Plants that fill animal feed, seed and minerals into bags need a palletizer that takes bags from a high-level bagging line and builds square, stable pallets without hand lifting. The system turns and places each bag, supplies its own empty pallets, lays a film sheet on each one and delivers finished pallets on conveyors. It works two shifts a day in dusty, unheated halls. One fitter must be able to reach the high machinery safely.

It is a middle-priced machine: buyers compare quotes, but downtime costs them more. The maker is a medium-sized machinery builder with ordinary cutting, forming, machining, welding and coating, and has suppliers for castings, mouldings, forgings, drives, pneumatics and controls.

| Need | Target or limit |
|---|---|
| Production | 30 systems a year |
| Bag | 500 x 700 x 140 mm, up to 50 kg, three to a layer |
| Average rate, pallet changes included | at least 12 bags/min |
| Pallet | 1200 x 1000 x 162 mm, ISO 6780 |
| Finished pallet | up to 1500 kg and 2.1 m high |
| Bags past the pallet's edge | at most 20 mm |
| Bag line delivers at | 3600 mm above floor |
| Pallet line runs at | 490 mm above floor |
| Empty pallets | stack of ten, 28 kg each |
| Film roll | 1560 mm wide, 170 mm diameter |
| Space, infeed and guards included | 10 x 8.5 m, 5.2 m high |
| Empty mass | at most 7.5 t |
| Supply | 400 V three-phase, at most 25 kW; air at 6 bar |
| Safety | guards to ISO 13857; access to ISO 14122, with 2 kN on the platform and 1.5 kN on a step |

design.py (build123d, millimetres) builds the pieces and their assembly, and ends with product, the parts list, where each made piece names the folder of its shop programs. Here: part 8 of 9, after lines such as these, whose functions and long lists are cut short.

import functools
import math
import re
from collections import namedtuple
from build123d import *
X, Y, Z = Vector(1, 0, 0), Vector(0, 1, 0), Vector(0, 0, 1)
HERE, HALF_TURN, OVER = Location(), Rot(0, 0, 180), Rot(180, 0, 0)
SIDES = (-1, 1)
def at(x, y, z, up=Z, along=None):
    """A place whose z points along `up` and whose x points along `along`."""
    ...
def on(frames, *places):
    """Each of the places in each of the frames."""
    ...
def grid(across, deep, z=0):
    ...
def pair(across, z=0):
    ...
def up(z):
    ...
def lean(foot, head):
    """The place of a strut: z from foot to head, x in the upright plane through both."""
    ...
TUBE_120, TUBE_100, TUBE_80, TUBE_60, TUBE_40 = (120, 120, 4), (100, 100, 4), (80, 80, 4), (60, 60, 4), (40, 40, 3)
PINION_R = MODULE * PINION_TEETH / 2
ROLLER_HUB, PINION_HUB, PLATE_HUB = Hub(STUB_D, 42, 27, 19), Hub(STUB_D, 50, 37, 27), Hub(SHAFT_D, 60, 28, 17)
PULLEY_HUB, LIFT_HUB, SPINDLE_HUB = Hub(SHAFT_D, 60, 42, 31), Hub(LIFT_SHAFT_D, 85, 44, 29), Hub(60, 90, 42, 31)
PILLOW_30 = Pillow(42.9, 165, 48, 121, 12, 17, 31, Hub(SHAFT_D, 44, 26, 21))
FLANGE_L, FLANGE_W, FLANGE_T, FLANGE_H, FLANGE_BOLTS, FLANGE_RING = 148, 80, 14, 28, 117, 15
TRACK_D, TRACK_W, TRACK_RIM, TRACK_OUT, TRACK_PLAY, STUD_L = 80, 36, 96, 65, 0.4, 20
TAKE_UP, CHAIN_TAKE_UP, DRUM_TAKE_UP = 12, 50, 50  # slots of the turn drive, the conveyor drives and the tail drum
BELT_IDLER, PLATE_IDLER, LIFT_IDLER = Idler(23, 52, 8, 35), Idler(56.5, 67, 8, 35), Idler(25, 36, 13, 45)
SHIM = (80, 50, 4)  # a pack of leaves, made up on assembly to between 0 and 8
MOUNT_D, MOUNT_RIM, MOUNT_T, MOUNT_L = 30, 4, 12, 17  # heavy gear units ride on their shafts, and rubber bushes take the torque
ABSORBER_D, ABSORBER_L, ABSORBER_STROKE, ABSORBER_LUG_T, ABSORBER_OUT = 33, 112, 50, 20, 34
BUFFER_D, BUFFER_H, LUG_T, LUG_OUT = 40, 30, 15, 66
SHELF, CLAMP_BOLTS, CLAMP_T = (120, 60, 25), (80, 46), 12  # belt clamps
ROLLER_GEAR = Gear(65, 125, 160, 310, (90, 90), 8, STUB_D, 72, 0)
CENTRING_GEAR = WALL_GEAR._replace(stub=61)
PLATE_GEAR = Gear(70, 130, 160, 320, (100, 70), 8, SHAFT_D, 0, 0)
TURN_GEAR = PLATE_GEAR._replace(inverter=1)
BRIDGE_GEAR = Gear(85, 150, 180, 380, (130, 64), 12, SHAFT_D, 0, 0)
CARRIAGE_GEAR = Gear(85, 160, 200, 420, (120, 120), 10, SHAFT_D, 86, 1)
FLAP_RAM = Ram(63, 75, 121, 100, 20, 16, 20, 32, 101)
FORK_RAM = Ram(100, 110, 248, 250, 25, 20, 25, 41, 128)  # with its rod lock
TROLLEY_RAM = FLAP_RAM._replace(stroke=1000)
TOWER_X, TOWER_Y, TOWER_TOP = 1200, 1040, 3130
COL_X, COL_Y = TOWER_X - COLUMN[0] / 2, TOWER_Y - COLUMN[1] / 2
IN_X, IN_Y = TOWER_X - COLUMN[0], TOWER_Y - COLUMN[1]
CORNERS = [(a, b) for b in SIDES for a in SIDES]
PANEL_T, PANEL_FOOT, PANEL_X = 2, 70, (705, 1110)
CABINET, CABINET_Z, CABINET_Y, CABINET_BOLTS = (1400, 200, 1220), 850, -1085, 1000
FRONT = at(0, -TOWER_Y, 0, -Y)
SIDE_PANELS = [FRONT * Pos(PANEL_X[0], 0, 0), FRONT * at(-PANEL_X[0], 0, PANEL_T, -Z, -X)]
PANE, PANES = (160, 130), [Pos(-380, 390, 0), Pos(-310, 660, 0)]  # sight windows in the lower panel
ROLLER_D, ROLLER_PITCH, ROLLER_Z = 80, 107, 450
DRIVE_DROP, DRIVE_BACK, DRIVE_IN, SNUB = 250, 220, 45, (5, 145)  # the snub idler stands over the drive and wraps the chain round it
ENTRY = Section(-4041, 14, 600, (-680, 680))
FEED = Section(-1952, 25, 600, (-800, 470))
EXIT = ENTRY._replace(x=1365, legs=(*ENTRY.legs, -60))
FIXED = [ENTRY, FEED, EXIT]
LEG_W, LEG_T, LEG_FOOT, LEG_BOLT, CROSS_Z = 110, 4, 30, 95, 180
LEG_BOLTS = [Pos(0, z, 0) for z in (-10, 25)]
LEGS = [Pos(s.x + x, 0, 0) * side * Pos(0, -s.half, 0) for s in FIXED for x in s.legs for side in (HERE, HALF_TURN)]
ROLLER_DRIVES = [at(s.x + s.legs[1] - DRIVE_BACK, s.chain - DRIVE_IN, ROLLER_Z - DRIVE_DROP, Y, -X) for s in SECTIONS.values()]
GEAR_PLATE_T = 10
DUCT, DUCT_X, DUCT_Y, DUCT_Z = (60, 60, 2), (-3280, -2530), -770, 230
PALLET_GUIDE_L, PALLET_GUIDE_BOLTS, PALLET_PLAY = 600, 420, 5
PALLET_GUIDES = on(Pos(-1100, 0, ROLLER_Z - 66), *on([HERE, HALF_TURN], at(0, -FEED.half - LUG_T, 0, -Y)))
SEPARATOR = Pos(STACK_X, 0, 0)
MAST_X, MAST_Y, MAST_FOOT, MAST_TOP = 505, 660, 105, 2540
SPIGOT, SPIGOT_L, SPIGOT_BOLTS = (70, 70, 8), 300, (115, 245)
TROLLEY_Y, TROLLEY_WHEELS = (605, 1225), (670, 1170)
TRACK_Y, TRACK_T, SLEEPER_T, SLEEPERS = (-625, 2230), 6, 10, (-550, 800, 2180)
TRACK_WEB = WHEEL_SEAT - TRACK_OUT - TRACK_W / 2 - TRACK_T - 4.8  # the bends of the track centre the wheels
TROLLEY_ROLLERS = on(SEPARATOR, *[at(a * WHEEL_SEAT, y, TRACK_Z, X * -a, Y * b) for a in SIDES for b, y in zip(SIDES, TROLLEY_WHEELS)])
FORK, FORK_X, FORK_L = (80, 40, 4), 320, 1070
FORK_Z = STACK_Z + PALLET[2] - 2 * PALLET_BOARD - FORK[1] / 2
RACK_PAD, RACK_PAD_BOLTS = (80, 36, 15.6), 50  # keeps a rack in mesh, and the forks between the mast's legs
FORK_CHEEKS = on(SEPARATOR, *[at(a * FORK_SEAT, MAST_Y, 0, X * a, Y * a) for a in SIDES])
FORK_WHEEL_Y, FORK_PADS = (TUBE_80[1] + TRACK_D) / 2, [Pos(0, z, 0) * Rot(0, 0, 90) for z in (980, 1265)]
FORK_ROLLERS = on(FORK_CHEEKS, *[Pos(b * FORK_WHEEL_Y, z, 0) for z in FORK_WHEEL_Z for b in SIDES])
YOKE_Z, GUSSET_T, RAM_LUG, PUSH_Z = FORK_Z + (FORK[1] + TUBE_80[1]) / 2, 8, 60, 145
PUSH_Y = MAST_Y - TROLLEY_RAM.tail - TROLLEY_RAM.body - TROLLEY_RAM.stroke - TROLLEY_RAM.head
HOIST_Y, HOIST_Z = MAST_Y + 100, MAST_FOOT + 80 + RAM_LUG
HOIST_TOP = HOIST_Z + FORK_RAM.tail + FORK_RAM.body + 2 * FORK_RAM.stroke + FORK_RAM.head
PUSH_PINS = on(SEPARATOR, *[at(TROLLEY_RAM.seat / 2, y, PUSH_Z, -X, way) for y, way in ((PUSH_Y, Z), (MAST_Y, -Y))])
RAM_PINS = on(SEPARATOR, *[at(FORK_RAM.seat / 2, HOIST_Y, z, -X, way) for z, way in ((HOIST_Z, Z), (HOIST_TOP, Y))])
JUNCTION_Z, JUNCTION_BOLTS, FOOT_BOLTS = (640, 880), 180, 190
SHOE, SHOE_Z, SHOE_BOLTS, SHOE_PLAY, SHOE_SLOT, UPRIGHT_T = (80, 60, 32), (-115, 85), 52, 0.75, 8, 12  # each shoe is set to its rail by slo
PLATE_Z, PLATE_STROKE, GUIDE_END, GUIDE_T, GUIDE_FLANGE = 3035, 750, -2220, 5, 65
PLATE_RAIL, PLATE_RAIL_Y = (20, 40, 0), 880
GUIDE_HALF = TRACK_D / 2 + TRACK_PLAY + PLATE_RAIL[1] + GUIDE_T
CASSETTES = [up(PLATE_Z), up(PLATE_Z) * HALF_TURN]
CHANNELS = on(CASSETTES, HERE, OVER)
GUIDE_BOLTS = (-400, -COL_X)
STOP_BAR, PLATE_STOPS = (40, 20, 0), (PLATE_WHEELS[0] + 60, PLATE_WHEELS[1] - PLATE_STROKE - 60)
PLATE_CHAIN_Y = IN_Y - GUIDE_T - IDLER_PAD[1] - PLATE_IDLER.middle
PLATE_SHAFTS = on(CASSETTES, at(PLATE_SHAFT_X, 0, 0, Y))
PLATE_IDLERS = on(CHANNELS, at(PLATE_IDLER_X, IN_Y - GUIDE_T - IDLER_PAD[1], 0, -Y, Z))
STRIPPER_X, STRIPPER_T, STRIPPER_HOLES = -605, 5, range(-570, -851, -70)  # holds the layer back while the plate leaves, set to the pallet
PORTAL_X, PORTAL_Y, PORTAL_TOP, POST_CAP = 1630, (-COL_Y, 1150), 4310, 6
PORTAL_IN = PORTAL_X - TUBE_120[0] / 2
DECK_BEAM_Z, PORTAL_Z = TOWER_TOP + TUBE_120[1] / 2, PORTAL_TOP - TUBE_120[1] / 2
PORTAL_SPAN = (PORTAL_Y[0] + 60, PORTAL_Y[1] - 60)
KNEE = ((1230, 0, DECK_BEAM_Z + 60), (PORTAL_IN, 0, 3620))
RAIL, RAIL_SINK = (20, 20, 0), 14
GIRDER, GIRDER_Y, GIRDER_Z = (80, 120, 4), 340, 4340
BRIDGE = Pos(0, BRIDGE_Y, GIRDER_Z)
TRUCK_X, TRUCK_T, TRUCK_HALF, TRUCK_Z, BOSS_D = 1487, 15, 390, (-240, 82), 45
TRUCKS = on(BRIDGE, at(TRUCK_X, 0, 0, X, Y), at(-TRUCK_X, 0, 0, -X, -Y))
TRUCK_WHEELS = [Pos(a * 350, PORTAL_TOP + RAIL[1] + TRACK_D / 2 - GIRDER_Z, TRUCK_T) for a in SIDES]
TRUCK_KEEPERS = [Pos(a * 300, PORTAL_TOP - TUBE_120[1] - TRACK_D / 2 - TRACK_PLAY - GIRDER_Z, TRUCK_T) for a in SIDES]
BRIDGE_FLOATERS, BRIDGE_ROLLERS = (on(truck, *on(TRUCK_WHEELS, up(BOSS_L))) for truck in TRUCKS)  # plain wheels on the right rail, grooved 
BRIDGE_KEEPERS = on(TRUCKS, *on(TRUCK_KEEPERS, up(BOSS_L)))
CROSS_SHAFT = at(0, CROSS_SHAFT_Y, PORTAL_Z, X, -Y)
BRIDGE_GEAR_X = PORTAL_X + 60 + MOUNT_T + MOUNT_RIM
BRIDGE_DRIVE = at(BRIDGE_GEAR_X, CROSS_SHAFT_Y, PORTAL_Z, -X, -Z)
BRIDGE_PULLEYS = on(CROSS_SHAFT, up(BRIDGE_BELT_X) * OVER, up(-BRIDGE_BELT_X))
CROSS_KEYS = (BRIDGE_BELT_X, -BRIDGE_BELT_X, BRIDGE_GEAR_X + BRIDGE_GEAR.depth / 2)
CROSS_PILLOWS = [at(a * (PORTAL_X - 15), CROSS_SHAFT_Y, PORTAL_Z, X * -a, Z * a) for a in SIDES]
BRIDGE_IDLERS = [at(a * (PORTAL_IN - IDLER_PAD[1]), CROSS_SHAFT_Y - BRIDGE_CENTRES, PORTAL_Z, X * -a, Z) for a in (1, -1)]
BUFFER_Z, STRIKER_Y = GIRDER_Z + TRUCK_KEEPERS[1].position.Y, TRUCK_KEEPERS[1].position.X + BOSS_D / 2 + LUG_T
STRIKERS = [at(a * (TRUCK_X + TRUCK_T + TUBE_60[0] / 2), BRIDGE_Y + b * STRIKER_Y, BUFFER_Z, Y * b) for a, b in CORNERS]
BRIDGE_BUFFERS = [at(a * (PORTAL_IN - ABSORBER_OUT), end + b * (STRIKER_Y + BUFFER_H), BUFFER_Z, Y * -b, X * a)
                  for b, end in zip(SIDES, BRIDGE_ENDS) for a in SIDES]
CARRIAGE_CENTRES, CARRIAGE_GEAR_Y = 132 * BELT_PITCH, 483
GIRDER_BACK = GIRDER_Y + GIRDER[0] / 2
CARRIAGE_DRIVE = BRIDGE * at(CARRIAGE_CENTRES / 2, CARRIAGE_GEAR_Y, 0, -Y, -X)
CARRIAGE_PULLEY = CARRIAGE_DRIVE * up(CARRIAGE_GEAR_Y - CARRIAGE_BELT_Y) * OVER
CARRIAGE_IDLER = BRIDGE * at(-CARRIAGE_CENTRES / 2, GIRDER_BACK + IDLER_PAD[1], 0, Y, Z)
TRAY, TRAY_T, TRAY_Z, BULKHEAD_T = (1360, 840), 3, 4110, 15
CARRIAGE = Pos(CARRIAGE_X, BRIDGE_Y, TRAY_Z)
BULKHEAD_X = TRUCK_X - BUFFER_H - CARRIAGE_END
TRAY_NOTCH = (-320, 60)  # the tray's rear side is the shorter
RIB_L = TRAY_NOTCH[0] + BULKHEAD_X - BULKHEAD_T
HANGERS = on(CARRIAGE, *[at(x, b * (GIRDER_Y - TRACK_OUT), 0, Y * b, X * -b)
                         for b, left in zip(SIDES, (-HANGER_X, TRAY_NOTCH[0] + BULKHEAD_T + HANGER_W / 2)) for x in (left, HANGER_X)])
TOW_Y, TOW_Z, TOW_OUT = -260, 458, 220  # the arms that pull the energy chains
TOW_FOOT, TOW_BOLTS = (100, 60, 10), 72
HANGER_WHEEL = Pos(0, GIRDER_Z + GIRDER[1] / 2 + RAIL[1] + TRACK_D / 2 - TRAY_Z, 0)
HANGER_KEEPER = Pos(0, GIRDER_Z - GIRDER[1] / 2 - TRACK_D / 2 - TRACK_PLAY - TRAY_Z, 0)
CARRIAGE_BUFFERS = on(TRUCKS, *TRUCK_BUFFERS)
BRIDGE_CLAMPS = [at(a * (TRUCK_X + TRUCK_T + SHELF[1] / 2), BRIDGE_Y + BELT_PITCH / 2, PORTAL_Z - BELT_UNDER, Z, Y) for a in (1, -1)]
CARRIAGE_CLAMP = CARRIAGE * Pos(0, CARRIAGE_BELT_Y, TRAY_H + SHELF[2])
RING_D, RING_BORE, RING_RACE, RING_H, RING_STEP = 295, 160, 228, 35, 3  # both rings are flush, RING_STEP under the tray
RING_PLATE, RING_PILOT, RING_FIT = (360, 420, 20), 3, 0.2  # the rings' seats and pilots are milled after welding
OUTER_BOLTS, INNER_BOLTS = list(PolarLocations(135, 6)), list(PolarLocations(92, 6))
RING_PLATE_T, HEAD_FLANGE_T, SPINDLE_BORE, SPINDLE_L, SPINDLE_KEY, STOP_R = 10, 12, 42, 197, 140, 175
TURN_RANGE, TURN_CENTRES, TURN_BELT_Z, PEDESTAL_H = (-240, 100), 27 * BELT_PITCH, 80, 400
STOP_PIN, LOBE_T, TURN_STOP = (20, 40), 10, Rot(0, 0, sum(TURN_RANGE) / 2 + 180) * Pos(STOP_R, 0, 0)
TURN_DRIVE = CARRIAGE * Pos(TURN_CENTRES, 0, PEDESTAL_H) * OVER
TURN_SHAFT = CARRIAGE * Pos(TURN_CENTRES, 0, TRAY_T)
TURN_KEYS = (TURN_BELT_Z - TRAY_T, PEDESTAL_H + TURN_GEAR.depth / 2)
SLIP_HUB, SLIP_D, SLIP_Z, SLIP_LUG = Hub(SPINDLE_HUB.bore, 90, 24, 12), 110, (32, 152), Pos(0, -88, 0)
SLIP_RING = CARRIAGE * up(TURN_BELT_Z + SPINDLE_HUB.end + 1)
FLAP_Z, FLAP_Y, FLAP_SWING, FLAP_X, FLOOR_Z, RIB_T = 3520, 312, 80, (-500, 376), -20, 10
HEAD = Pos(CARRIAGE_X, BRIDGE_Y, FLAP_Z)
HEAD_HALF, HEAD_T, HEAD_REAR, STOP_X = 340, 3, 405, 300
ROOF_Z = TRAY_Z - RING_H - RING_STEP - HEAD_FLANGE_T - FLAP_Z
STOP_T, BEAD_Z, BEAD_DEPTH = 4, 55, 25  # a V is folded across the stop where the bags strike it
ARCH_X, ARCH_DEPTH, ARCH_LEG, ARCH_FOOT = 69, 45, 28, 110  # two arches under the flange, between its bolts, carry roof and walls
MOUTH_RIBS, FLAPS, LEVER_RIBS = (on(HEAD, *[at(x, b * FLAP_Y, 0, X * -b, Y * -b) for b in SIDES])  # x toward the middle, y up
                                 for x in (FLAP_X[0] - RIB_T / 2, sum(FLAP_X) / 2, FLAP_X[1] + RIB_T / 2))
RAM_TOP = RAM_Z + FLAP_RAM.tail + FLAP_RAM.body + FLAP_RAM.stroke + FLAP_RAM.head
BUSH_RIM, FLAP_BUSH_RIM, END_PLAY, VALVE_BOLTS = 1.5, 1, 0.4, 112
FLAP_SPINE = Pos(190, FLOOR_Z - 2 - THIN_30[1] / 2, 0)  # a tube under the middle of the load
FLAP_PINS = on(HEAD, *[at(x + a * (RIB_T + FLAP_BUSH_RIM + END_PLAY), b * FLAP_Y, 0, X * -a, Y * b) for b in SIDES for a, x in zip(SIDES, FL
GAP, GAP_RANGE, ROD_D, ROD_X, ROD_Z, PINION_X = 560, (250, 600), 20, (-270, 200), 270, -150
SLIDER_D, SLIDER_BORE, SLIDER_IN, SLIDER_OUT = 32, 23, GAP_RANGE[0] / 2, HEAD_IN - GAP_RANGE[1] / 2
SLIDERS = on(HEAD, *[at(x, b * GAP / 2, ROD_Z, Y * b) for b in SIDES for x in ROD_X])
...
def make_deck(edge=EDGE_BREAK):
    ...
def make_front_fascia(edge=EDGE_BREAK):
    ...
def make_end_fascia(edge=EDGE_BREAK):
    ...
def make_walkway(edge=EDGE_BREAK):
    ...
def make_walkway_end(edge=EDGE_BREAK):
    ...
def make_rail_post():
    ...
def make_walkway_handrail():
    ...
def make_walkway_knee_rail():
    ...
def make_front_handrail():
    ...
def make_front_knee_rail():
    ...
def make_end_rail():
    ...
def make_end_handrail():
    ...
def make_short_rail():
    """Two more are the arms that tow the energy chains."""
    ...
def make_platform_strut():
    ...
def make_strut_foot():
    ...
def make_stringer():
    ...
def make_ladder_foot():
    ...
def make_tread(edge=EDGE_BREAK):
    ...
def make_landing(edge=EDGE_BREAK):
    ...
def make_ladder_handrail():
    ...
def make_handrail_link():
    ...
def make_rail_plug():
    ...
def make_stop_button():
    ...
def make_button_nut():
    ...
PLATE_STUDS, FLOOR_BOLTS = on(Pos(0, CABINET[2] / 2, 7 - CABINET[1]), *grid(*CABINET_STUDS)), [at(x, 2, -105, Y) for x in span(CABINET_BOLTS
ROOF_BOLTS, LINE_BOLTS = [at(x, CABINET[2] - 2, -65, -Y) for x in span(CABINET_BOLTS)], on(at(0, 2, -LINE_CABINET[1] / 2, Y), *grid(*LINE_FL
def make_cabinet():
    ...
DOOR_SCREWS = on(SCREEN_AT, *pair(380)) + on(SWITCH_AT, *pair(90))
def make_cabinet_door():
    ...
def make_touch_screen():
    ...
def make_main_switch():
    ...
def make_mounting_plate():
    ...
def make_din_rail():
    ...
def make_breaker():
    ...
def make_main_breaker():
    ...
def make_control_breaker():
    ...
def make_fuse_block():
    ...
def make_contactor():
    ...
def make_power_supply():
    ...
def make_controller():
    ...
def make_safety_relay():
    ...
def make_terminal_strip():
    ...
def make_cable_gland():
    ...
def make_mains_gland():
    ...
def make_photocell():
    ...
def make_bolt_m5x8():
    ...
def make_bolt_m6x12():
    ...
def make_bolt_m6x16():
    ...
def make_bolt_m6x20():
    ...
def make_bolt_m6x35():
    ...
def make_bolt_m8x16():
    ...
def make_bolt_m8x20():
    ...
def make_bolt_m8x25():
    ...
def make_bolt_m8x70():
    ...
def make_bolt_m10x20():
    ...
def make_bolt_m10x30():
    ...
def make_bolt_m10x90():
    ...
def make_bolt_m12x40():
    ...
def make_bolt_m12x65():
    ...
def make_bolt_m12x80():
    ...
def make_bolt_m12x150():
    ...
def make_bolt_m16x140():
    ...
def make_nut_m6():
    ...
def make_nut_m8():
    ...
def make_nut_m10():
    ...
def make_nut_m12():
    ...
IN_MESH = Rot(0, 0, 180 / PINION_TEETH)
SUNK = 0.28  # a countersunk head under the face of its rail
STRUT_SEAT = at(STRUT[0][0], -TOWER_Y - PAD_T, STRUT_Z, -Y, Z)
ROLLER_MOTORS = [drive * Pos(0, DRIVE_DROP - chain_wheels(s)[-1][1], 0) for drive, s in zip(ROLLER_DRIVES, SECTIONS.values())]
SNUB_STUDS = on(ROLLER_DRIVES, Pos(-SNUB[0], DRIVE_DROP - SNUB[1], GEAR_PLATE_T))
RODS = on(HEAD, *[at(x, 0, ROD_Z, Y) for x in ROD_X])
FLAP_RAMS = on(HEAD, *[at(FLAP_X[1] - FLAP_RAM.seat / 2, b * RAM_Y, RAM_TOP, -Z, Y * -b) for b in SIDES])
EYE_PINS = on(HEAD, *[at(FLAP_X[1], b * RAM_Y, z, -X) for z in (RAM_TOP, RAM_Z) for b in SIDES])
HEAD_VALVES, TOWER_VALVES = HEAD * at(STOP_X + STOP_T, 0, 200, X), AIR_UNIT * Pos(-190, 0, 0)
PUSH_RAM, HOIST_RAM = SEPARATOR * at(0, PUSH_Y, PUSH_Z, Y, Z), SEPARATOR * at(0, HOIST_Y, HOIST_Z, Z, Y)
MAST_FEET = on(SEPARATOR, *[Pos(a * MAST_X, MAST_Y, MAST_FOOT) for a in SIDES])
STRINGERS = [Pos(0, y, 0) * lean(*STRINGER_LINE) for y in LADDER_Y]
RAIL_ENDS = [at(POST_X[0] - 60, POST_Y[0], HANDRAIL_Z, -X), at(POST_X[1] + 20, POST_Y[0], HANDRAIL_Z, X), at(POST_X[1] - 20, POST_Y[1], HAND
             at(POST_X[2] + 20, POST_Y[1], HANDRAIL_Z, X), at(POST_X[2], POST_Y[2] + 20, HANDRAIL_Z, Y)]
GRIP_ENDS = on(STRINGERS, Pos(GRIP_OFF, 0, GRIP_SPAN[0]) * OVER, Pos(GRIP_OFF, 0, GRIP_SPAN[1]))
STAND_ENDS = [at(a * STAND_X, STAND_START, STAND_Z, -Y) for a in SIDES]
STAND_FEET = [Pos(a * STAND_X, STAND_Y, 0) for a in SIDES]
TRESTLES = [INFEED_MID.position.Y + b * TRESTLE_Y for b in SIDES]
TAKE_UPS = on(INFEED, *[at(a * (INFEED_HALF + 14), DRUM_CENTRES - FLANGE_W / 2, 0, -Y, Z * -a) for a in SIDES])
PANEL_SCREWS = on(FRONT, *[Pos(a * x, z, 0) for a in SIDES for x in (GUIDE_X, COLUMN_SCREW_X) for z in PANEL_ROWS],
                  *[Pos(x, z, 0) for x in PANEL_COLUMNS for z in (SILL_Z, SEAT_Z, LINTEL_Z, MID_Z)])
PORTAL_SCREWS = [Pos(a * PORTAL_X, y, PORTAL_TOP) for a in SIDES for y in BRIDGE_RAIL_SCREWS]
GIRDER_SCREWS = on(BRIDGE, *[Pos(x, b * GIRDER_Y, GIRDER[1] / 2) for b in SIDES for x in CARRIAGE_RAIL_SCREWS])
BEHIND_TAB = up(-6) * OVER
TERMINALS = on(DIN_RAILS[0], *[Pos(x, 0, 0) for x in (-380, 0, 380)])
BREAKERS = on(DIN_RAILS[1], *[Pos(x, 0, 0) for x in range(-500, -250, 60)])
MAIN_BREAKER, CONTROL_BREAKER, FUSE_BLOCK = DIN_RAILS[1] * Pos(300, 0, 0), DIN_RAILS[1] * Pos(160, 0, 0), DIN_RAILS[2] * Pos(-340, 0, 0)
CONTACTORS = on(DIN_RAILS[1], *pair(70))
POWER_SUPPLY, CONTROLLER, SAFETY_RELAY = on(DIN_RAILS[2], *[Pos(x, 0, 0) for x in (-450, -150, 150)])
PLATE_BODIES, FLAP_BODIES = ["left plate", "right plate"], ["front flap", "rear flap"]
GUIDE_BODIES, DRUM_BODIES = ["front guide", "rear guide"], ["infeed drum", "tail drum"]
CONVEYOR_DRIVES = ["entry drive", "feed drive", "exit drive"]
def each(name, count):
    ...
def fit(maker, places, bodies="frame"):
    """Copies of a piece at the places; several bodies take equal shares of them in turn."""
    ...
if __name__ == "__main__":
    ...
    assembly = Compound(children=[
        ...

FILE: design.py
        *fit(make_bolt_m8x70, on(CASSETTES, *[Pos(x, b * PLATE_RAIL_Y, -GUIDE_HALF) * OVER for x in PLATE_STOPS for b in SIDES])),  # Bolt M8x70
        *fit(make_plate_idler_core, PLATE_IDLERS),  # Plate idler core
        *fit(make_plate_idler, on(PLATE_IDLERS, up(PLATE_IDLER.middle)), each("plate idler", 4)),  # Plate idler
        *fit(make_bolt_m12x80, on(PLATE_IDLERS, idler_bolt(PLATE_IDLER))),  # Bolt M12x80
        *fit(make_plate_chain, on(PLATE_SHAFTS, up(PLATE_CHAIN_Y), up(-PLATE_CHAIN_Y))),  # Plate chain
        *fit(make_stripper, CASSETTES),  # Stripper
        *fit(make_bolt_m8x25, on(CASSETTES, *[Pos(x, b * PLATE_RAIL_Y, GUIDE_HALF + STRIPPER_T) for x in STRIPPER_HOLES[1:3] for b in SIDES])),  # Bolt M8x25
        *fit(make_bolt_m12x150, on(CHANNELS, *[at(x, IN_Y - GUIDE_T, 0, -Y) for x in GUIDE_BOLTS])),  # Bolt M12x150
        *fit(make_nut_m12, on(CHANNELS, *[at(x, TOWER_Y, 0, Y) for x in GUIDE_BOLTS])),  # Nut M12
        # top frame
        *fit(make_front_beam, [Pos(0, PORTAL_Y[0], DECK_BEAM_Z)]),  # Front beam
        *fit(make_portal_beam, pair(2 * COL_X, DECK_BEAM_Z)),  # Portal beam
        *fit(make_rear_beam, [Pos(0, PORTAL_Y[1], DECK_BEAM_Z)]),  # Rear beam
        *fit(make_post_spacer, grid(2 * COL_X, 2 * COL_Y, DECK_BEAM_Z)),  # Post spacer
        *fit(make_beam_spacer, [at(x, PORTAL_Y[0], DECK_BEAM_Z, Y) for x in LEDGER_BOLTS]
             + [at(a * STAND_X + b * 62, PORTAL_Y[1], DECK_BEAM_Z, Y) for a, b in CORNERS]),  # Beam spacer
        *fit(make_portal_post, [Pos(a * PORTAL_X, y, TOWER_TOP) for y in PORTAL_Y for a in SIDES]),  # Portal post
        *fit(make_post_cap, [Pos(a * PORTAL_X, y, z) for y in PORTAL_Y for a in SIDES for z in (TOWER_TOP, PORTAL_TOP - POST_CAP)]),  # Post cap
        *fit(make_portal_sill, pair(2 * PORTAL_X, DECK_BEAM_Z)),  # Portal sill
        *fit(make_portal_beam, pair(2 * PORTAL_X, PORTAL_Z)),  # Portal beam
        *fit(make_knee_brace, [Pos(0, y, 0) * side * lean(*KNEE) for y in PORTAL_Y for side in (HERE, HALF_TURN)]),  # Knee brace
        *fit(make_trestle_post, [at(a * (PORTAL_IN + 30), PORTAL_SPAN[1] + 40, BUFFER_Z, -Y) for a in SIDES]),  # Trestle post
        *fit(make_absorber_lug, BRIDGE_BUFFERS),  # Absorber lug
        *fit(make_idler_pad, BRIDGE_IDLERS),  # Idler pad
        *fit(make_lift_pad, on(CROSS_PILLOWS, at(0, -PILLOW_30.height, 0, Y))),  # Lift pad
        *fit(make_bridge_gear_plate, [BRIDGE_DRIVE * up(MOUNT_RIM)]),  # Bridge gear plate
        *fit(make_gear_bush, on(BRIDGE_DRIVE, *grid(*BRIDGE_GEAR.bolts))),  # Gear bush
        *fit(make_sensor_tab, BRIDGE_SENSORS),  # Sensor tab
        *fit(make_rivet_nut, PORTAL_SCREWS),  # Rivet nut
        *fit(make_bridge_rail, pair(2 * PORTAL_X, PORTAL_TOP + RAIL[1] / 2)),  # Bridge rail
        *fit(make_rail_screw, on(PORTAL_SCREWS, up(RAIL[1] - SUNK))),  # Rail screw
        *fit(make_absorber, BRIDGE_BUFFERS),  # Absorber
        *fit(make_absorber_plunger, BRIDGE_BUFFERS, each("portal absorber", 4)),  # Absorber plunger
        *fit(make_absorber_nut, on(BRIDGE_BUFFERS, up(-ABSORBER_LUG_T))),  # Absorber nut
        *fit(make_idler_core, BRIDGE_IDLERS),  # Idler core
        *fit(make_idler_pulley, on(BRIDGE_IDLERS, up(BELT_IDLER.middle)), each("bridge idler", 2)),  # Idler pulley
        *fit(make_bolt_m12x65, on(BRIDGE_IDLERS, idler_bolt(BELT_IDLER))),  # Bolt M12x65
        *fit(make_torque_tube, [CROSS_SHAFT], "cross shaft"),  # Torque tube
        *fit(make_drive_journal, [CROSS_SHAFT], "cross shaft"),  # Drive journal
        *fit(make_end_journal, [CROSS_SHAFT], "cross shaft"),  # End journal
        *fit(make_key, on(CROSS_SHAFT, *map(up, CROSS_KEYS)), "cross shaft"),  # Key
        *fit(make_pulley, BRIDGE_PULLEYS, "cross shaft"),  # Pulley
        *fit(make_set_screw, on(BRIDGE_PULLEYS, set_screw(PULLEY_HUB)), "cross shaft"),  # Set screw
        *fit(make_pillow_block, CROSS_PILLOWS),  # Pillow block
        *fit(make_pillow_ring, CROSS_PILLOWS, "cross shaft"),  # Pillow ring
        *fit(make_set_screw, on(CROSS_PILLOWS, set_screw(PILLOW_30.ring)), "cross shaft"),  # Set screw
        *fit(make_bolt_m12x40, on(CROSS_PILLOWS, *pillow_bolts(PILLOW_30))),  # Bolt M12x40
        *fit(make_bridge_motor, [BRIDGE_DRIVE]),  # Bridge motor
        *fit(make_bridge_output, [CROSS_SHAFT * up(BRIDGE_GEAR_X) * OVER], "cross shaft"),  # Bridge output
        *fit(make_set_screw, [CROSS_SHAFT * up(BRIDGE_GEAR_X) * OVER * set_screw(output_hub(BRIDGE_GEAR))], "cross shaft"),  # Set screw
        *fit(make_bolt_m12x40, on(BRIDGE_DRIVE, *grid(*BRIDGE_GEAR.bolts, MOUNT_L))),  # Bolt M12x40
        # bridge
        *fit(make_girder, on(BRIDGE, *on([HERE, HALF_TURN], Pos(0, -GIRDER_Y, 0))), "bridge"),  # Girder
        *fit(make_truck_plate, TRUCKS, "bridge"),  # Truck plate
        *fit(make_truck_boss, on(TRUCKS, *TRUCK_WHEELS, *TRUCK_KEEPERS), "bridge"),  # Truck boss
        *fit(make_buffer_pad, STRIKERS, "bridge"),  # Buffer pad
        *fit(make_belt_shelf, BRIDGE_CLAMPS, "bridge"),  # Belt shelf
        *fit(make_truck_cover, TRUCKS, "bridge"),  # Truck cover
        *fit(make_short_rail, [BRIDGE * at(PORTAL_X + 150, 0, TRUCK_Z[1] + 24, Z, Y)], "bridge"),  # Short rail
        *fit(make_gear_spacer, [BRIDGE * Pos(CARRIAGE_CENTRES / 2 + 125, GIRDER_BACK, 0)], "bridge"),  # Gear spacer
        *fit(make_carriage_gear_plate, [CARRIAGE_DRIVE], "bridge"),  # Carriage gear plate
        *fit(make_idler_pad, [CARRIAGE_IDLER], "bridge"),  # Idler pad
        *fit(make_sensor_tab, CARRIAGE_SENSORS, "bridge"),  # Sensor tab
        *fit(make_rivet_nut, GIRDER_SCREWS, "bridge"),  # Rivet nut
        *fit(make_carriage_rail, on(BRIDGE, *[Pos(0, b * GIRDER_Y, (GIRDER[1] + RAIL[1]) / 2) for b in SIDES]), "bridge"),  # Carriage rail
        *fit(make_rail_screw, on(GIRDER_SCREWS, up(RAIL[1] - SUNK)), "bridge"),  # Rail screw
        *fit(make_track_stud, BRIDGE_ROLLERS, "bridge"),  # Track stud
        *fit(make_track_wheel, BRIDGE_ROLLERS, each("bridge wheel", 4)[2:]),  # Track wheel
        *fit(make_plain_stud, BRIDGE_FLOATERS, "bridge"),  # Plain stud
        *fit(make_plain_wheel, BRIDGE_FLOATERS, each("bridge wheel", 2)),  # Plain wheel
        *fit(make_absorber, CARRIAGE_BUFFERS, "bridge"),  # Absorber
        *fit(make_absorber_plunger, CARRIAGE_BUFFERS, each("truck absorber", 4)),  # Absorber plunger
        *fit(make_absorber_nut, on(CARRIAGE_BUFFERS, up(-TRUCK_T)), "bridge"),  # Absorber nut
        *fit(make_idler_core, [CARRIAGE_IDLER], "bridge"),  # Idler core
        *fit(make_idler_pulley, [CARRIAGE_IDLER * up(BELT_IDLER.middle)], "carriage idler"),  # Idler pulley
        *fit(make_bolt_m12x65, [CARRIAGE_IDLER * idler_bolt(BELT_IDLER)], "bridge"),  # Bolt M12x65
        *fit(make_carriage_motor, [CARRIAGE_DRIVE], "bridge"),  # Carriage motor
        *fit(make_carriage_output, [CARRIAGE_DRIVE], "carriage pulley"),  # Carriage output
        *fit(make_pulley, [CARRIAGE_PULLEY], "carriage pulley"),  # Pulley
        *fit(make_set_screw, [CARRIAGE_PULLEY * set_screw(PULLEY_HUB)], "carriage pulley"),  # Set screw
        *fit(make_bolt_m10x30, on(CARRIAGE_DRIVE, *grid(*CARRIAGE_GEAR.bolts, GEAR_PLATE_T)), "bridge"),  # Bolt M10x30
        # carriage
        *fit(make_carriage_tray, [CARRIAGE], "carriage"),  # Carriage tray
        *fit(make_ring_plate, [CARRIAGE * up(TRAY_T)], "carriage"),  # Ring plate
        *fit(make_bulkhead, on(CARRIAGE, *[at(a * RING_PLATE[0] / 2, 0, 0, X * -a, Y * -a) for a in SIDES]), "carriage"),  # Bulkhead
        *fit(make_door_rib, [CARRIAGE * at(TRAY_NOTCH[0] - RIB_L / 2, 0, TRAY_T + TUBE_40[1] / 2, Z, Y)], "carriage"),  # Door rib
        *fit(make_slip_ring_stay, [CARRIAGE], "carriage"),  # Slip ring stay
        *fit(make_pedestal_leg, on(TURN_DRIVE, *on([HERE, HALF_TURN], at(0, 100, 0, -Y))), "carriage"),  # Pedestal leg
        *fit(make_pedestal_top, [TURN_DRIVE], "carriage"),  # Pedestal top
        *fit(make_hanger, HANGERS, "carriage"),  # Hanger
        *fit(make_bulkhead, on(CARRIAGE, *[at(x, 0, 0, X) for x in (BULKHEAD_X, TRAY_NOTCH[0] + BULKHEAD_T)]), "carriage"),  # Bulkhead
        *fit(make_short_bulkhead, [CARRIAGE * HALF_TURN * at(BULKHEAD_X, 0, 0, X)], "carriage"),  # Short bulkhead
        *fit(make_carriage_tab, [CARRIAGE * at(-TRAY[0] / 2, -TRAY[1] / 2, 0, -Y)], "carriage"),  # Carriage tab
        *fit(make_belt_shelf, [CARRIAGE_CLAMP], "carriage"),  # Belt shelf
        *fit(make_stop_pin, [CARRIAGE * TURN_STOP * up(TRAY_T + RING_PLATE_T - STOP_PIN[1])], "carriage"),  # Stop pin
        *fit(make_flange_bearing, [TURN_SHAFT], "carriage"),  # Flange bearing
        *fit(make_flange_ring, [TURN_SHAFT * up(FLANGE_RING)], "turn shaft"),  # Flange ring
        *fit(make_bolt_m12x40, on(TURN_SHAFT * OVER, *pair(FLANGE_BOLTS, TRAY_T)), "carriage"),  # Bolt M12x40
        *fit(make_nut_m12, on(TURN_SHAFT, *pair(FLANGE_BOLTS, FLANGE_T)), "carriage"),  # Nut M12
        *fit(make_turn_shaft, [TURN_SHAFT], "turn shaft"),  # Turn shaft
        *fit(make_key, on(TURN_SHAFT, *map(up, TURN_KEYS)), "turn shaft"),  # Key
        *fit(make_pulley, [TURN_SHAFT * up(TURN_KEYS[0])], "turn shaft"),  # Pulley
        *fit(make_set_screw, [TURN_SHAFT * up(TURN_KEYS[0]) * set_screw(PULLEY_HUB)], "turn shaft"),  # Set screw
        *fit(make_set_screw, [TURN_SHAFT * up(FLANGE_RING) * set_screw(PILLOW_30.ring)], "turn shaft"),  # Set screw
        *fit(make_turn_motor, [TURN_DRIVE], "carriage"),  # Turn motor
        *fit(make_turn_output, [TURN_DRIVE], "turn shaft"),  # Turn output
        *fit(make_set_screw, [TURN_DRIVE * set_screw(output_hub(TURN_GEAR))], "turn shaft"),  # Set screw
        *fit(make_bolt_m8x20, on(TURN_DRIVE, *grid(*TURN_GEAR.bolts, 5)), "carriage"),  # Bolt M8x20
        *fit(make_plain_stud, on(HANGERS, HANGER_KEEPER), "carriage"),  # Plain stud
        *fit(make_plain_wheel, on(HANGERS, HANGER_KEEPER), each("carriage keeper", 4)),  # Plain wheel
        *fit(make_flanged_stud, on(HANGERS, HANGER_WHEEL), "carriage"),  # Flanged stud
        *fit(make_flanged_wheel, on(HANGERS, HANGER_WHEEL), each("carriage wheel", 4)),  # Flanged wheel
        *fit(make_carriage_belt, [CARRIAGE_PULLEY], "bridge"),  # Carriage belt
        *fit(make_belt_clamp, [CARRIAGE_CLAMP], "carriage"),  # Belt clamp
        *fit(make_bolt_m6x20, on(CARRIAGE_CLAMP, *grid(*CLAMP_BOLTS, CLAMP_T)), "carriage"),  # Bolt M6x20
        *fit(make_tow_foot, [CARRIAGE * Pos(0, TOW_Y, TRAY_T)], "carriage"),  # Tow foot
        *fit(make_tow_post, [CARRIAGE * Pos(0, TOW_Y, 0)], "carriage"),  # Tow post
        *fit(make_short_rail, [CARRIAGE * Pos(0, TOW_Y - TOW_OUT, TOW_Z)], "carriage"),  # Short rail
        *fit(make_bolt_m8x16, on(CARRIAGE * Pos(0, TOW_Y, 0) * OVER, *pair(TOW_BOLTS)), "carriage"),  # Bolt M8x16
        *fit(make_plain_stud, BRIDGE_KEEPERS, "bridge"),  # Plain stud
        *fit(make_plain_wheel, BRIDGE_KEEPERS, each("bridge keeper", 4)),  # Plain wheel
        *fit(make_bridge_belt, BRIDGE_PULLEYS),  # Bridge belt
        *fit(make_belt_clamp, BRIDGE_CLAMPS, "bridge"),  # Belt clamp
        *fit(make_bolt_m6x20, on(BRIDGE_CLAMPS, *grid(*CLAMP_BOLTS, CLAMP_T)), "bridge"),  # Bolt M6x20
        # head
        *fit(make_head_body, [HEAD], "head"),  # Head body
        *fit(make_head_flange, [HEAD * up(ROOF_Z)], "head"),  # Head flange
        *fit(make_spindle, [HEAD * up(ROOF_Z)], "head"),  # Spindle
        *fit(make_stop_pin, [HEAD * Pos(STOP_R, 0, ROOF_Z)], "head"),  # Stop pin
        *fit(make_centring_bridge, [CENTRING_DRIVE], "head"),  # Centring bridge
        *fit(make_bag_stop, [HEAD * at(STOP_X, 0, 0, X)], "head"),  # Bag stop

        *fit(make_ram_bar, [HEAD * at(x, 0, RAM_TOP, X) for x in (FLAP_X[1], -ARCH_X - RIB_T / 2, ARCH_X - RIB_T / 2)], "head"),  # Ram bar
        *fit(make_hinge_lug, [pin * (HERE if Plane(pin).y_dir.Z > 0 else up(-LUG_T) * OVER) for pin in FLAP_PINS], "head"),  # Hinge lug
        *fit(make_sensor_tab, [EYES[3], HEAD * CENTRING_SENSOR], "head"),  # Sensor tab
        *fit(make_spindle_key, [HEAD * up(ROOF_Z + SPINDLE_KEY)], "head"),  # Spindle key
        *fit(make_outer_ring, [CARRIAGE * up(-RING_STEP)], "carriage"),  # Outer ring
        *fit(make_inner_ring, [CARRIAGE * up(-RING_STEP)], "head"),  # Inner ring
        *fit(make_bolt_m10x30, on(HEAD * up(ROOF_Z - HEAD_T), *on(INNER_BOLTS, OVER)), "head"),  # Bolt M10x30
        *fit(make_centring_motor, [CENTRING_DRIVE], "head"),  # Centring motor
        *fit(make_centring_output, [CENTRING_DRIVE * IN_MESH], "centring pinion"),  # Centring output
        *fit(make_pinion, [CENTRING_DRIVE * IN_MESH * up(CENTRING_GEAR.stub - 15) * OVER], "centring pinion"),  # Pinion
        *fit(make_set_screw, [CENTRING_DRIVE * IN_MESH * up(CENTRING_GEAR.stub - 15) * OVER * set_screw(PINION_HUB)], "centring pinion"),  # Set screw
        *fit(make_bolt_m8x20, on(CENTRING_DRIVE, *grid(*CENTRING_GEAR.bolts, 6)), "head"),  # Bolt M8x20
        *fit(make_front_guide, [HEAD * Pos(0, -GAP / 2, ROD_Z)], "front guide"),  # Front guide
        *fit(make_rear_guide, [HEAD * Pos(0, GAP / 2, ROD_Z)], "rear guide"),  # Rear guide
        *fit(make_guide_slider, SLIDERS, GUIDE_BODIES),  # Guide slider
        *fit(make_centring_rack, on(HEAD, *[at(PINION_X - b * PINION_R, 0, ROD_Z, X * b, Y * b) for b in SIDES]), GUIDE_BODIES),  # Centring rack
        *fit(make_slider_bush, on(SLIDERS, up(-SLIDER_IN), up(SLIDER_OUT) * OVER), GUIDE_BODIES),  # Slider bush
        *fit(make_guide_rod, RODS, "head"),  # Guide rod
        *fit(make_bolt_m8x20, on(RODS, up(HEAD_HALF), OVER * up(HEAD_HALF)), "head"),  # Bolt M8x20
        *fit(make_valve_block, [HEAD_VALVES], "head"),  # Valve block
        *fit(make_bolt_m6x20, on(HEAD_VALVES, *pair(VALVE_BOLTS, 8)), "head"),  # Bolt M6x20
        *fit(make_nut_m6, on(HEAD_VALVES * OVER, *pair(VALVE_BOLTS, STOP_T)), "head"),  # Nut M6
        *fit(make_photocell, EYES[3:], "head"),  # Photocell
        *fit(make_sensor_nut, on(EYES[3:], BEHIND_TAB), "head"),  # Sensor nut
        *fit(make_flap, FLAPS, FLAP_BODIES),  # Flap
        *fit(make_flap_spine, on(FLAPS, FLAP_SPINE), FLAP_BODIES),  # Flap spine
        *fit(make_mouth_rib, MOUTH_RIBS, FLAP_BODIES),  # Mouth rib
        *fit(make_lever_rib, LEVER_RIBS, FLAP_BODIES),  # Lever rib
        *fit(make_flap_bush, on(FLAP_PINS, up(END_PLAY)), FLAP_BODIES),  # Flap bush
        *fit(make_flap_pin, FLAP_PINS, "head"),  # Flap pin
        *fit(make_flap_cylinder, FLAP_RAMS, ["front cylinder", "rear cylinder"]),  # Flap cylinder
        *fit(make_flap_rod, on(FLAP_RAMS, up(ram_length(FLAP_RAM))), ["front rod", "rear rod"]),  # Flap rod
        *fit(make_eye_pin, EYE_PINS, ["head", "head", *FLAP_BODIES]),  # Eye pin
        *fit(make_jam_nut, on(EYE_PINS, OVER * up(RIB_T)), ["head", "head", *FLAP_BODIES]),  # Jam nut
        *fit(make_bolt_m10x30, on(CARRIAGE * up(TRAY_T + RING_PLATE_T), *OUTER_BOLTS), "carriage"),  # Bolt M10x30
        *fit(make_spindle_pulley, [CARRIAGE * up(TURN_BELT_Z)], "head"),  # Spindle pulley
        *fit(make_set_screw, [CARRIAGE * up(TURN_BELT_Z) * set_screw(SPINDLE_HUB)], "head"),  # Set screw
        *fit(make_turn_belt, [CARRIAGE * up(TURN_BELT_Z)], "carriage"),  # Turn belt
        *fit(make_slip_ring_rotor, [SLIP_RING], "head"),  # Slip ring rotor
        *fit(make_slip_ring_stator, [SLIP_RING], "carriage"),  # Slip ring stator
        *fit(make_set_screw, [SLIP_RING * set_screw(SLIP_HUB)], "head"),  # Set screw
        *fit(make_bolt_m6x12, [SLIP_RING * SLIP_LUG * up(SLIP_Z[0] + 6)], "carriage"),  # Bolt M6x12
        *fit(make_bolt_m16x140, [Pos(a * COL_X, b * COL_Y, TOWER_TOP + TUBE_120[1]) for a, b in CORNERS]),  # Bolt M16x140
        # cabinet and front panels
        *fit(make_rivet_nut, on(CABINET_AT, *on(FLOOR_BOLTS, up(-2)), *on(ROOF_BOLTS, up(-2 - SHIM[2])))),  # Rivet nut
        *fit(make_bolt_m8x16, [FRAME_EARTH]),  # Bolt M8x16
        *fit(make_cabinet, [CABINET_AT]),  # Cabinet
        *fit(make_cable_gland, on(CABINET_AT, *GLANDS)),  # Cable gland
        *fit(make_mains_gland, [CABINET_AT * MAINS_GLAND]),  # Mains gland
        *fit(make_mounting_plate, [CABINET_AT * Pos(0, CABINET[2] / 2, 7 - CABINET[1])]),  # Mounting plate
        *fit(make_din_rail, DIN_RAILS),  # Din rail
        *fit(make_bolt_m5x8, on(DIN_RAILS, *pair(DIN_L - 30, 1))),  # Bolt M5x8
        *fit(make_bolt_m5x8, [DIN_RAILS[0] * PLATE_EARTH]),  # Bolt M5x8
        *fit(make_rail_nut, on(on(DIN_RAILS, OVER), *pair(DIN_L - 30, 3)) + [DIN_RAILS[0] * PLATE_EARTH * OVER * up(4)]),  # Rail nut
        *fit(make_breaker, BREAKERS),  # Breaker
        *fit(make_main_breaker, [MAIN_BREAKER]),  # Main breaker
        *fit(make_control_breaker, [CONTROL_BREAKER]),  # Control breaker
        *fit(make_fuse_block, [FUSE_BLOCK]),  # Fuse block
        *fit(make_contactor, CONTACTORS),  # Contactor
        *fit(make_power_supply, [POWER_SUPPLY]),  # Power supply
        *fit(make_controller, [CONTROLLER]),  # Controller
        *fit(make_safety_relay, [SAFETY_RELAY]),  # Safety relay
        *fit(make_terminal_strip, TERMINALS),  # Terminal strip
        *fit(make_nut_m8, on(CABINET_AT, *on(PLATE_STUDS, up(3)))),  # Nut M8
        *fit(make_bolt_m6x16, on(CABINET_AT, *FLOOR_BOLTS)),  # Bolt M6x16
        *fit(make_shim_pack, on(CABINET_AT, *on(ROOF_BOLTS, Pos(SHOE_BOLTS / 2, 0, -2 - SHIM[2])))),  # Shim pack
        *fit(make_bolt_m6x20, on(CABINET_AT, *ROOF_BOLTS)),  # Bolt M6x20
        *fit(make_cabinet_door, [CABINET_AT]),  # Cabinet door
        *fit(make_touch_screen, [CABINET_AT * SCREEN_AT]),  # Touch screen
        *fit(make_main_switch, [CABINET_AT * SWITCH_AT]),  # Main switch
        *fit(make_stop_button, [CABINET_AT * STOP_AT]),  # Stop button
        *fit(make_button_nut, [CABINET_AT * STOP_AT * up(-6)]),  # Button nut
        *fit(make_bolt_m6x12, on(CABINET_AT, *on(DOOR_SCREWS, up(6)))),  # Bolt M6x12
        *fit(make_rivet_nut, PANEL_SCREWS),  # Rivet nut
        *fit(make_side_panel, SIDE_PANELS),  # Side panel
        *fit(make_lower_panel, [FRONT]),  # Lower panel
        *fit(make_pane, on(FRONT, *PANES)),  # Pane
        *fit(make_upper_panel, [FRONT]),  # Upper panel
        *fit(make_bolt_m6x16, on(PANEL_SCREWS, up(PANEL_T))),  # Bolt M6x16
        # platform and ladder
        *fit(make_ledger, [Pos(0, -TOWER_Y - LEDGER_T / 2, UNDER_DECK - 50)]),  # Ledger
        *fit(make_joist, [Pos(JOIST_X[0], DECK_Y + DECK_T, JOIST_Z)]),  # Joist
        *fit(make_joist_spacer, [at(JOIST_X[0], LADDER_MID + y, DECK_Z - 40, X) for y in span(360)]),  # Joist spacer
        *fit(make_joist, [Pos(x, DECK_Y + DECK_T, JOIST_Z) for x in JOIST_X[1:]]),  # Joist
        *fit(make_platform_strut, [lean(*STRUT)]),  # Platform strut
        *fit(make_strut_foot, [STRUT_SEAT]),  # Strut foot
        *fit(make_deck, [Pos(DECK_X[0], DECK_Y + DECK_T, DECK_Z)]),  # Deck
        *fit(make_walkway, [Pos(DECK_X[0], WALK_Y, UNDER_DECK)]),  # Walkway
        *fit(make_rail_post, [Pos(x, y, DECK_Z) for x, y in RAIL_POSTS]),  # Rail post
        *fit(make_front_fascia, [at(DECK_X[0], DECK_Y + DECK_T, FASCIA_Z[0], -Y)]),  # Front fascia
        *fit(make_end_fascia, [at(DECK_X[1] - DECK_T, DECK_Y + DECK_T, FASCIA_Z[0], X)]),  # End fascia
        *fit(make_walkway_end, [at(WALK_X, WALK_Y, UNDER_DECK, X)]),  # Walkway end
        *fit(make_walkway_knee_rail, [Pos(*RAIL_POSTS[0], KNEE_RAIL_Z)]),  # Walkway knee rail
        *fit(make_walkway_handrail, [Pos(*RAIL_POSTS[0], HANDRAIL_Z)]),  # Walkway handrail
        *fit(make_front_knee_rail, [Pos(*RAIL_POSTS[2], KNEE_RAIL_Z)]),  # Front knee rail
        *fit(make_front_handrail, [Pos(*RAIL_POSTS[2], HANDRAIL_Z)]),  # Front handrail
        *fit(make_end_rail, [Pos(*RAIL_POSTS[3], KNEE_RAIL_Z)]),  # End rail
        *fit(make_end_handrail, [Pos(*RAIL_POSTS[3], HANDRAIL_Z)]),  # End handrail
        *fit(make_short_rail, [Pos(*RAIL_POSTS[0], z) for z in (KNEE_RAIL_Z, PORTAL_Z - 20)]),  # Short rail
        *fit(make_rail_plug, RAIL_ENDS),  # Rail plug
        *fit(make_bolt_m12x150, [at(x, -TOWER_Y - LEDGER_T, LEDGER_Z, -Y) for x in LEDGER_BOLTS]),  # Bolt M12x150
        *fit(make_nut_m12, [at(x, -IN_Y, LEDGER_Z, Y) for x in LEDGER_BOLTS]),  # Nut M12
        *fit(make_bolt_m10x20, on(STRUT_SEAT, *pair(200, 10))),  # Bolt M10x20
        *fit(make_stringer, STRINGERS),  # Stringer
        *fit(make_tread, [Pos(LADDER_X + (k * TREAD_RISE - 28) * LADDER_RUN, LADDER_MID, k * TREAD_RISE) for k in range(1, TREADS + 1)]),  # Tread
        *fit(make_ladder_foot, [Pos(LADDER_X, y, 0) for y in LADDER_Y]),  # Ladder foot
        *fit(make_landing, [Pos(DECK_X[0], LADDER_MID, DECK_Z)]),  # Landing
        *fit(make_handrail_link, on(STRINGERS, *map(up, GRIP_LINKS))),  # Handrail link
        *fit(make_ladder_handrail, on(STRINGERS, Pos(GRIP_OFF, 0, 0))),  # Ladder handrail
        *fit(make_rail_plug, GRIP_ENDS),  # Rail plug
        *fit(make_bolt_m10x90, [at(DECK_X[0] - DECK_T, LADDER_MID + y, DECK_Z - 40, -X) for y in span(360)]),  # Bolt M10x90
        *fit(make_nut_m10, [at(DECK_X[0] + TUBE_60[0], LADDER_MID + y, DECK_Z - 40, X) for y in span(360)]),  # Nut M10
        # infeed belt
        *fit(make_stand_beam, [Pos(a * STAND_X, STAND_START, STAND_Z) for a in SIDES]),  # Stand beam
        *fit(make_stand_end, STAND_ENDS),  # Stand end
        *fit(make_trolley_tie, [Pos(0, y, STAND_Z) for y in (*TRESTLES, STAND_Y)]),  # Trolley tie
        *fit(make_trestle_post, [Pos(a * TRESTLE_X, y, STAND_Z) for y in TRESTLES for a in SIDES]),  # Trestle post
        *fit(make_buffer_pad, [Pos(a * TRESTLE_X, y, INFEED_Z + INFEED_SIDE[0]) for y in TRESTLES for a in SIDES]),  # Buffer pad
        *fit(make_stand_head, on(STAND_FEET, up(SPLICE_Z))),  # Stand head
        *fit(make_dispenser_foot, on(STAND_FEET, up(SPLICE_Z))),  # Dispenser foot
        *fit(make_stand_knee, on(pair(2 * STAND_X), lean(*STAND_KNEE))),  # Stand knee
        *fit(make_stand_leg, STAND_FEET),  # Stand leg
        *fit(make_dispenser_foot, STAND_FEET),  # Dispenser foot
        *fit(make_dispenser_foot, on(STAND_FEET, up(SPLICE_Z - 10))),  # Dispenser foot
        *fit(make_stand_tie, [Pos(0, STAND_Y, z) for z in (300, STAND_TIE_Z)]),  # Stand tie
        *fit(make_stand_diagonal, [lean(*STAND_DIAGONAL)]),  # Stand diagonal
        *fit(make_bolt_m12x40, on(on(STAND_FEET, up(SPLICE_Z) * OVER), *grid(FOOT_BOLTS, FOOT_BOLTS, 10))),  # Bolt M12x40
        *fit(make_nut_m12, on(STAND_FEET, *grid(FOOT_BOLTS, FOOT_BOLTS, SPLICE_Z + 10))),  # Nut M12
        *fit(make_bolt_m12x150, on(on(STAND_ENDS, OVER), *pair(124))),  # Bolt M12x150
        *fit(make_nut_m12, on(STAND_ENDS, *pair(124, GEAR_PLATE_T + TUBE_120[0]))),  # Nut M12
        *fit(make_infeed_side, INFEED_SIDES),  # Infeed side
        *fit(make_take_up_lug, on(TAKE_UPS, up(TAKE_UP_SCREW_L - DRUM_TAKE_UP))),  # Take up lug
        *fit(make_sensor_tab, EYES[2:3]),  # Sensor tab
        *fit(make_flange_bearing, DRUM_BEARINGS),  # Flange bearing
        *fit(make_flange_ring, on(DRUM_RINGS, up(FLANGE_RING)), ["infeed drum", "tail drum", "tail drum"]),  # Flange ring
        *fit(make_bolt_m12x40, on(on(DRUM_BEARINGS, OVER), *pair(FLANGE_BOLTS, INFEED_T))),  # Bolt M12x40
        *fit(make_nut_m12, on(DRUM_BEARINGS, *pair(FLANGE_BOLTS, FLANGE_T))),  # Nut M12
        *fit(make_bolt_m10x90, on(TAKE_UPS, up(TAKE_UP_SCREW_L))),  # Bolt M10x90
        *fit(make_infeed_motor, [INFEED_DRIVE]),  # Infeed motor
        *fit(make_infeed_output, [INFEED_DRIVE], "infeed drum"),  # Infeed output
        *fit(make_bolt_m8x16, on(INFEED_DRIVE, *grid(*PLATE_GEAR.bolts, INFEED_T))),  # Bolt M8x16
        *fit(make_drive_drum_shaft, DRUMS[:1], "infeed drum"),  # Drive drum shaft
        *fit(make_tail_drum_shaft, DRUMS[1:], "tail drum"),  # Tail drum shaft
        *fit(make_drum_disc, on(DRUMS, up(-4 - DRUM_L / 2), up(DRUM_L / 2 + 4)), DRUM_BODIES),  # Drum disc
        *fit(make_drum_shell, DRUMS, DRUM_BODIES),  # Drum shell
        *fit(make_key, [DRUMS[0] * up(INFEED_HALF + PLATE_GEAR.depth / 2)], "infeed drum"),  # Key
        *fit(make_infeed_bed, [INFEED_MID]),  # Infeed bed
        *fit(make_bolt_m8x16, on(INFEED_SIDES, *[at(0, y, 36, X) for y in BED_BOLTS])),  # Bolt M8x16
        *fit(make_nut_m8, on(INFEED_SIDES, *[at(-2 * INFEED_T, y, 36, -X) for y in BED_BOLTS])),  # Nut M8
        *fit(make_set_screw, on(DRUM_RINGS, up(FLANGE_RING) * set_screw(PILLOW_30.ring)), ["infeed drum", "tail drum", "tail drum"]),  # Set screw
        *fit(make_set_screw, [INFEED_DRIVE * set_screw(output_hub(PLATE_GEAR))], "infeed drum"),  # Set screw
        *fit(make_infeed_belt, DRUMS[:1]),  # Infeed belt
        *fit(make_nose_guide, on(INFEED, at(INFEED_T - INFEED_HALF, 0, 0, X), at(INFEED_HALF - INFEED_T - 2, 0, 0, X))),  # Nose guide
        *fit(make_bolt_m8x16, on(INFEED, *[at(a * (INFEED_HALF - INFEED_T - 2), y, 200, X * -a) for a in SIDES for y in NOSE_BOLTS])),  # Bolt M8x16
        *fit(make_nut_m8, on(INFEED, *[at(a * INFEED_HALF, y, 200, X * a) for a in SIDES for y in NOSE_BOLTS])),  # Nut M8
        *fit(make_photocell, EYES[2:3]),  # Photocell
        *fit(make_sensor_nut, on(EYES[2:3], BEHIND_TAB)),  # Sensor nut
        *fit(make_bolt_m8x16, [Pos(a * TRESTLE_X, y, INFEED_Z + INFEED_SIDE[0] + INFEED_T) for y in TRESTLES for a in SIDES]),  # Bolt M8x16
        # pallet separator
        *fit(make_sleeper, on(SEPARATOR, *[Pos(0, y, 0) for y in SLEEPERS])),  # Sleeper
        *fit(make_track, on(SEPARATOR, Pos(TRACK_WEB, 0, SLEEPER_T), Pos(-TRACK_WEB, sum(TRACK_Y), SLEEPER_T) * HALF_TURN)),  # Track
        *fit(make_track_tie, [SEPARATOR * Pos(0, PUSH_Y, PUSH_Z - RAM_LUG - 30)]),  # Track tie
        *fit(make_push_lug, PUSH_PINS[:1]),  # Push lug
        *fit(make_trolley_beam, on(SEPARATOR, *[Pos(a * MAST_X, sum(TROLLEY_Y) / 2, MAST_FOOT - 40) for a in SIDES]), "trolley"),  # Trolley beam
        *fit(make_spigot, on(MAST_FEET, Pos(0, (TUBE_80[1] - SPIGOT[1]) / 2 - TUBE_80[2], 0)), "trolley"),  # Spigot
        *fit(make_trolley_tie, [SEPARATOR * Pos(0, HOIST_Y, MAST_FOOT + 40)], "trolley"),  # Trolley tie
        *fit(make_ram_lug, TROLLEY_ROLLERS, "trolley"),  # Ram lug
        *fit(make_push_lug, PUSH_PINS[1:], "trolley"),  # Push lug
        *fit(make_ram_lug, RAM_PINS[:1], "trolley"),  # Ram lug
        *fit(make_plain_stud, TROLLEY_ROLLERS, "trolley"),  # Plain stud
        *fit(make_plain_wheel, TROLLEY_ROLLERS, each("trolley wheel", 4)),  # Plain wheel
        *fit(make_mast_leg, MAST_FEET, "trolley"),  # Mast leg
        *fit(make_trolley_tie, [SEPARATOR * Pos(0, MAST_Y, MAST_TOP - 40)], "trolley"),  # Trolley tie
        *fit(make_fork_cheek, FORK_CHEEKS, "forks"),  # Fork cheek
        *fit(make_fork_yoke, on(SEPARATOR, Pos(0, MAST_Y, YOKE_Z), Pos(0, MAST_Y, HOIST_TOP)), "forks"),  # Fork yoke
        *fit(make_fork, on(SEPARATOR, *[Pos(a * FORK_X, MAST_Y - 40, FORK_Z) for a in SIDES]), "forks"),  # Fork
        *fit(make_fork_gusset, on(SEPARATOR, *[at(a * FORK_X + b * (FORK[0] + GUSSET_T) / 2, MAST_Y, YOKE_Z, X)
                                               for a in SIDES for b in SIDES]), "forks"),  # Fork gusset
        *fit(make_ram_lug, RAM_PINS[1:], "forks"),  # Ram lug
        *fit(make_shim_pack, on(FORK_CHEEKS, *FORK_PADS), "forks"),  # Shim pack
        *fit(make_rack_pad, on(FORK_CHEEKS, *on(FORK_PADS, up(SHIM[2]))), "forks"),  # Rack pad
        *fit(make_bolt_m6x35, on(on(FORK_CHEEKS, *on(FORK_PADS, OVER)), *pair(RACK_PAD_BOLTS, STUD_L)), "forks"),  # Bolt M6x35
        *fit(make_plain_stud, FORK_ROLLERS, "forks"),  # Plain stud
        *fit(make_plain_wheel, FORK_ROLLERS, each("forks wheel", 8)),  # Plain wheel
        *fit(make_bolt_m8x16, on(MAST_FEET, *MAST_BOLTS), "trolley"),  # Bolt M8x16
        *fit(make_trolley_cylinder, [PUSH_RAM]),  # Trolley cylinder
        *fit(make_trolley_rod, [PUSH_RAM * up(ram_length(TROLLEY_RAM))], "trolley"),  # Trolley rod
        *fit(make_fork_cylinder, [HOIST_RAM], "trolley"),  # Fork cylinder
        *fit(make_fork_rod, [HOIST_RAM * up(ram_length(FORK_RAM) + FORK_RAM.stroke)], "forks"),  # Fork rod
        *fit(make_eye_pin, PUSH_PINS, ["frame", "trolley"]),  # Eye pin
        *fit(make_ram_pin, RAM_PINS, ["trolley", "forks"]),  # Ram pin
        # roller conveyors
        *fit(make_short_side, side_places(ENTRY, EXIT)),  # Short side
        *fit(make_long_side, side_places(FEED)),  # Long side
        *fit(make_conveyor_leg, LEGS),  # Conveyor leg
        *fit(make_leg_tie, [Pos(s.x + x, 0, CROSS_Z) for s in FIXED for x in s.legs]),  # Leg tie
        *fit(make_cable_channel, CABLE_CHANNELS),  # Cable channel

        *fit(make_buffer_pad, on(PALLET_GUIDES, *pair(PALLET_GUIDE_BOLTS))),  # Buffer pad
        *fit(make_roller_gear_plate, ROLLER_DRIVES[:3]),  # Roller gear plate
        *fit(make_pallet_stop, [at(ENTRY.x - ROLLER_PITCH, -ENTRY.half, 400, -Y)]),  # Pallet stop
        *fit(make_duct_bracket, [at(x, -FEED.half, DUCT_Z, X) for x in (DUCT_X[0] - 5, DUCT_X[1])]),  # Duct bracket
        *fit(make_cable_duct, [Pos(sum(DUCT_X) / 2, DUCT_Y, DUCT_Z)]),  # Cable duct
        *fit(make_sensor_tab, EYES[:1] + PALLET_EYES),  # Sensor tab
        *fit(make_leg_shoe, LEGS),  # Leg shoe
        *fit(make_leg_slide, on(LEGS, at(0, LEG_T, LEG_BOLT, -Y))),  # Leg slide
        *fit(make_roller_motor, ROLLER_MOTORS[:3]),  # Roller motor
        *fit(make_roller_output, [meshed(s)[-1] * up(s.chain - DRIVE_IN) for s in FIXED], CONVEYOR_DRIVES),  # Roller output
        *fit(make_roller_sprocket, [meshed(s)[-1] * up(s.chain) for s in FIXED], CONVEYOR_DRIVES),  # Roller sprocket
        *fit(make_set_screw, [meshed(s)[-1] * up(s.chain) * set_screw(ROLLER_HUB) for s in FIXED], CONVEYOR_DRIVES),  # Set screw
        *fit(make_bolt_m10x20, on(LEGS, *on(at(0, 0, LEG_BOLT, -Y), *LEG_BOLTS))),  # Bolt M10x20
        *fit(make_bolt_m8x25, on(ROLLER_MOTORS[:3], *grid(*ROLLER_GEAR.bolts, GEAR_PLATE_T))),  # Bolt M8x25
        *fit(make_snub_stud, SNUB_STUDS[:3]),  # Snub stud
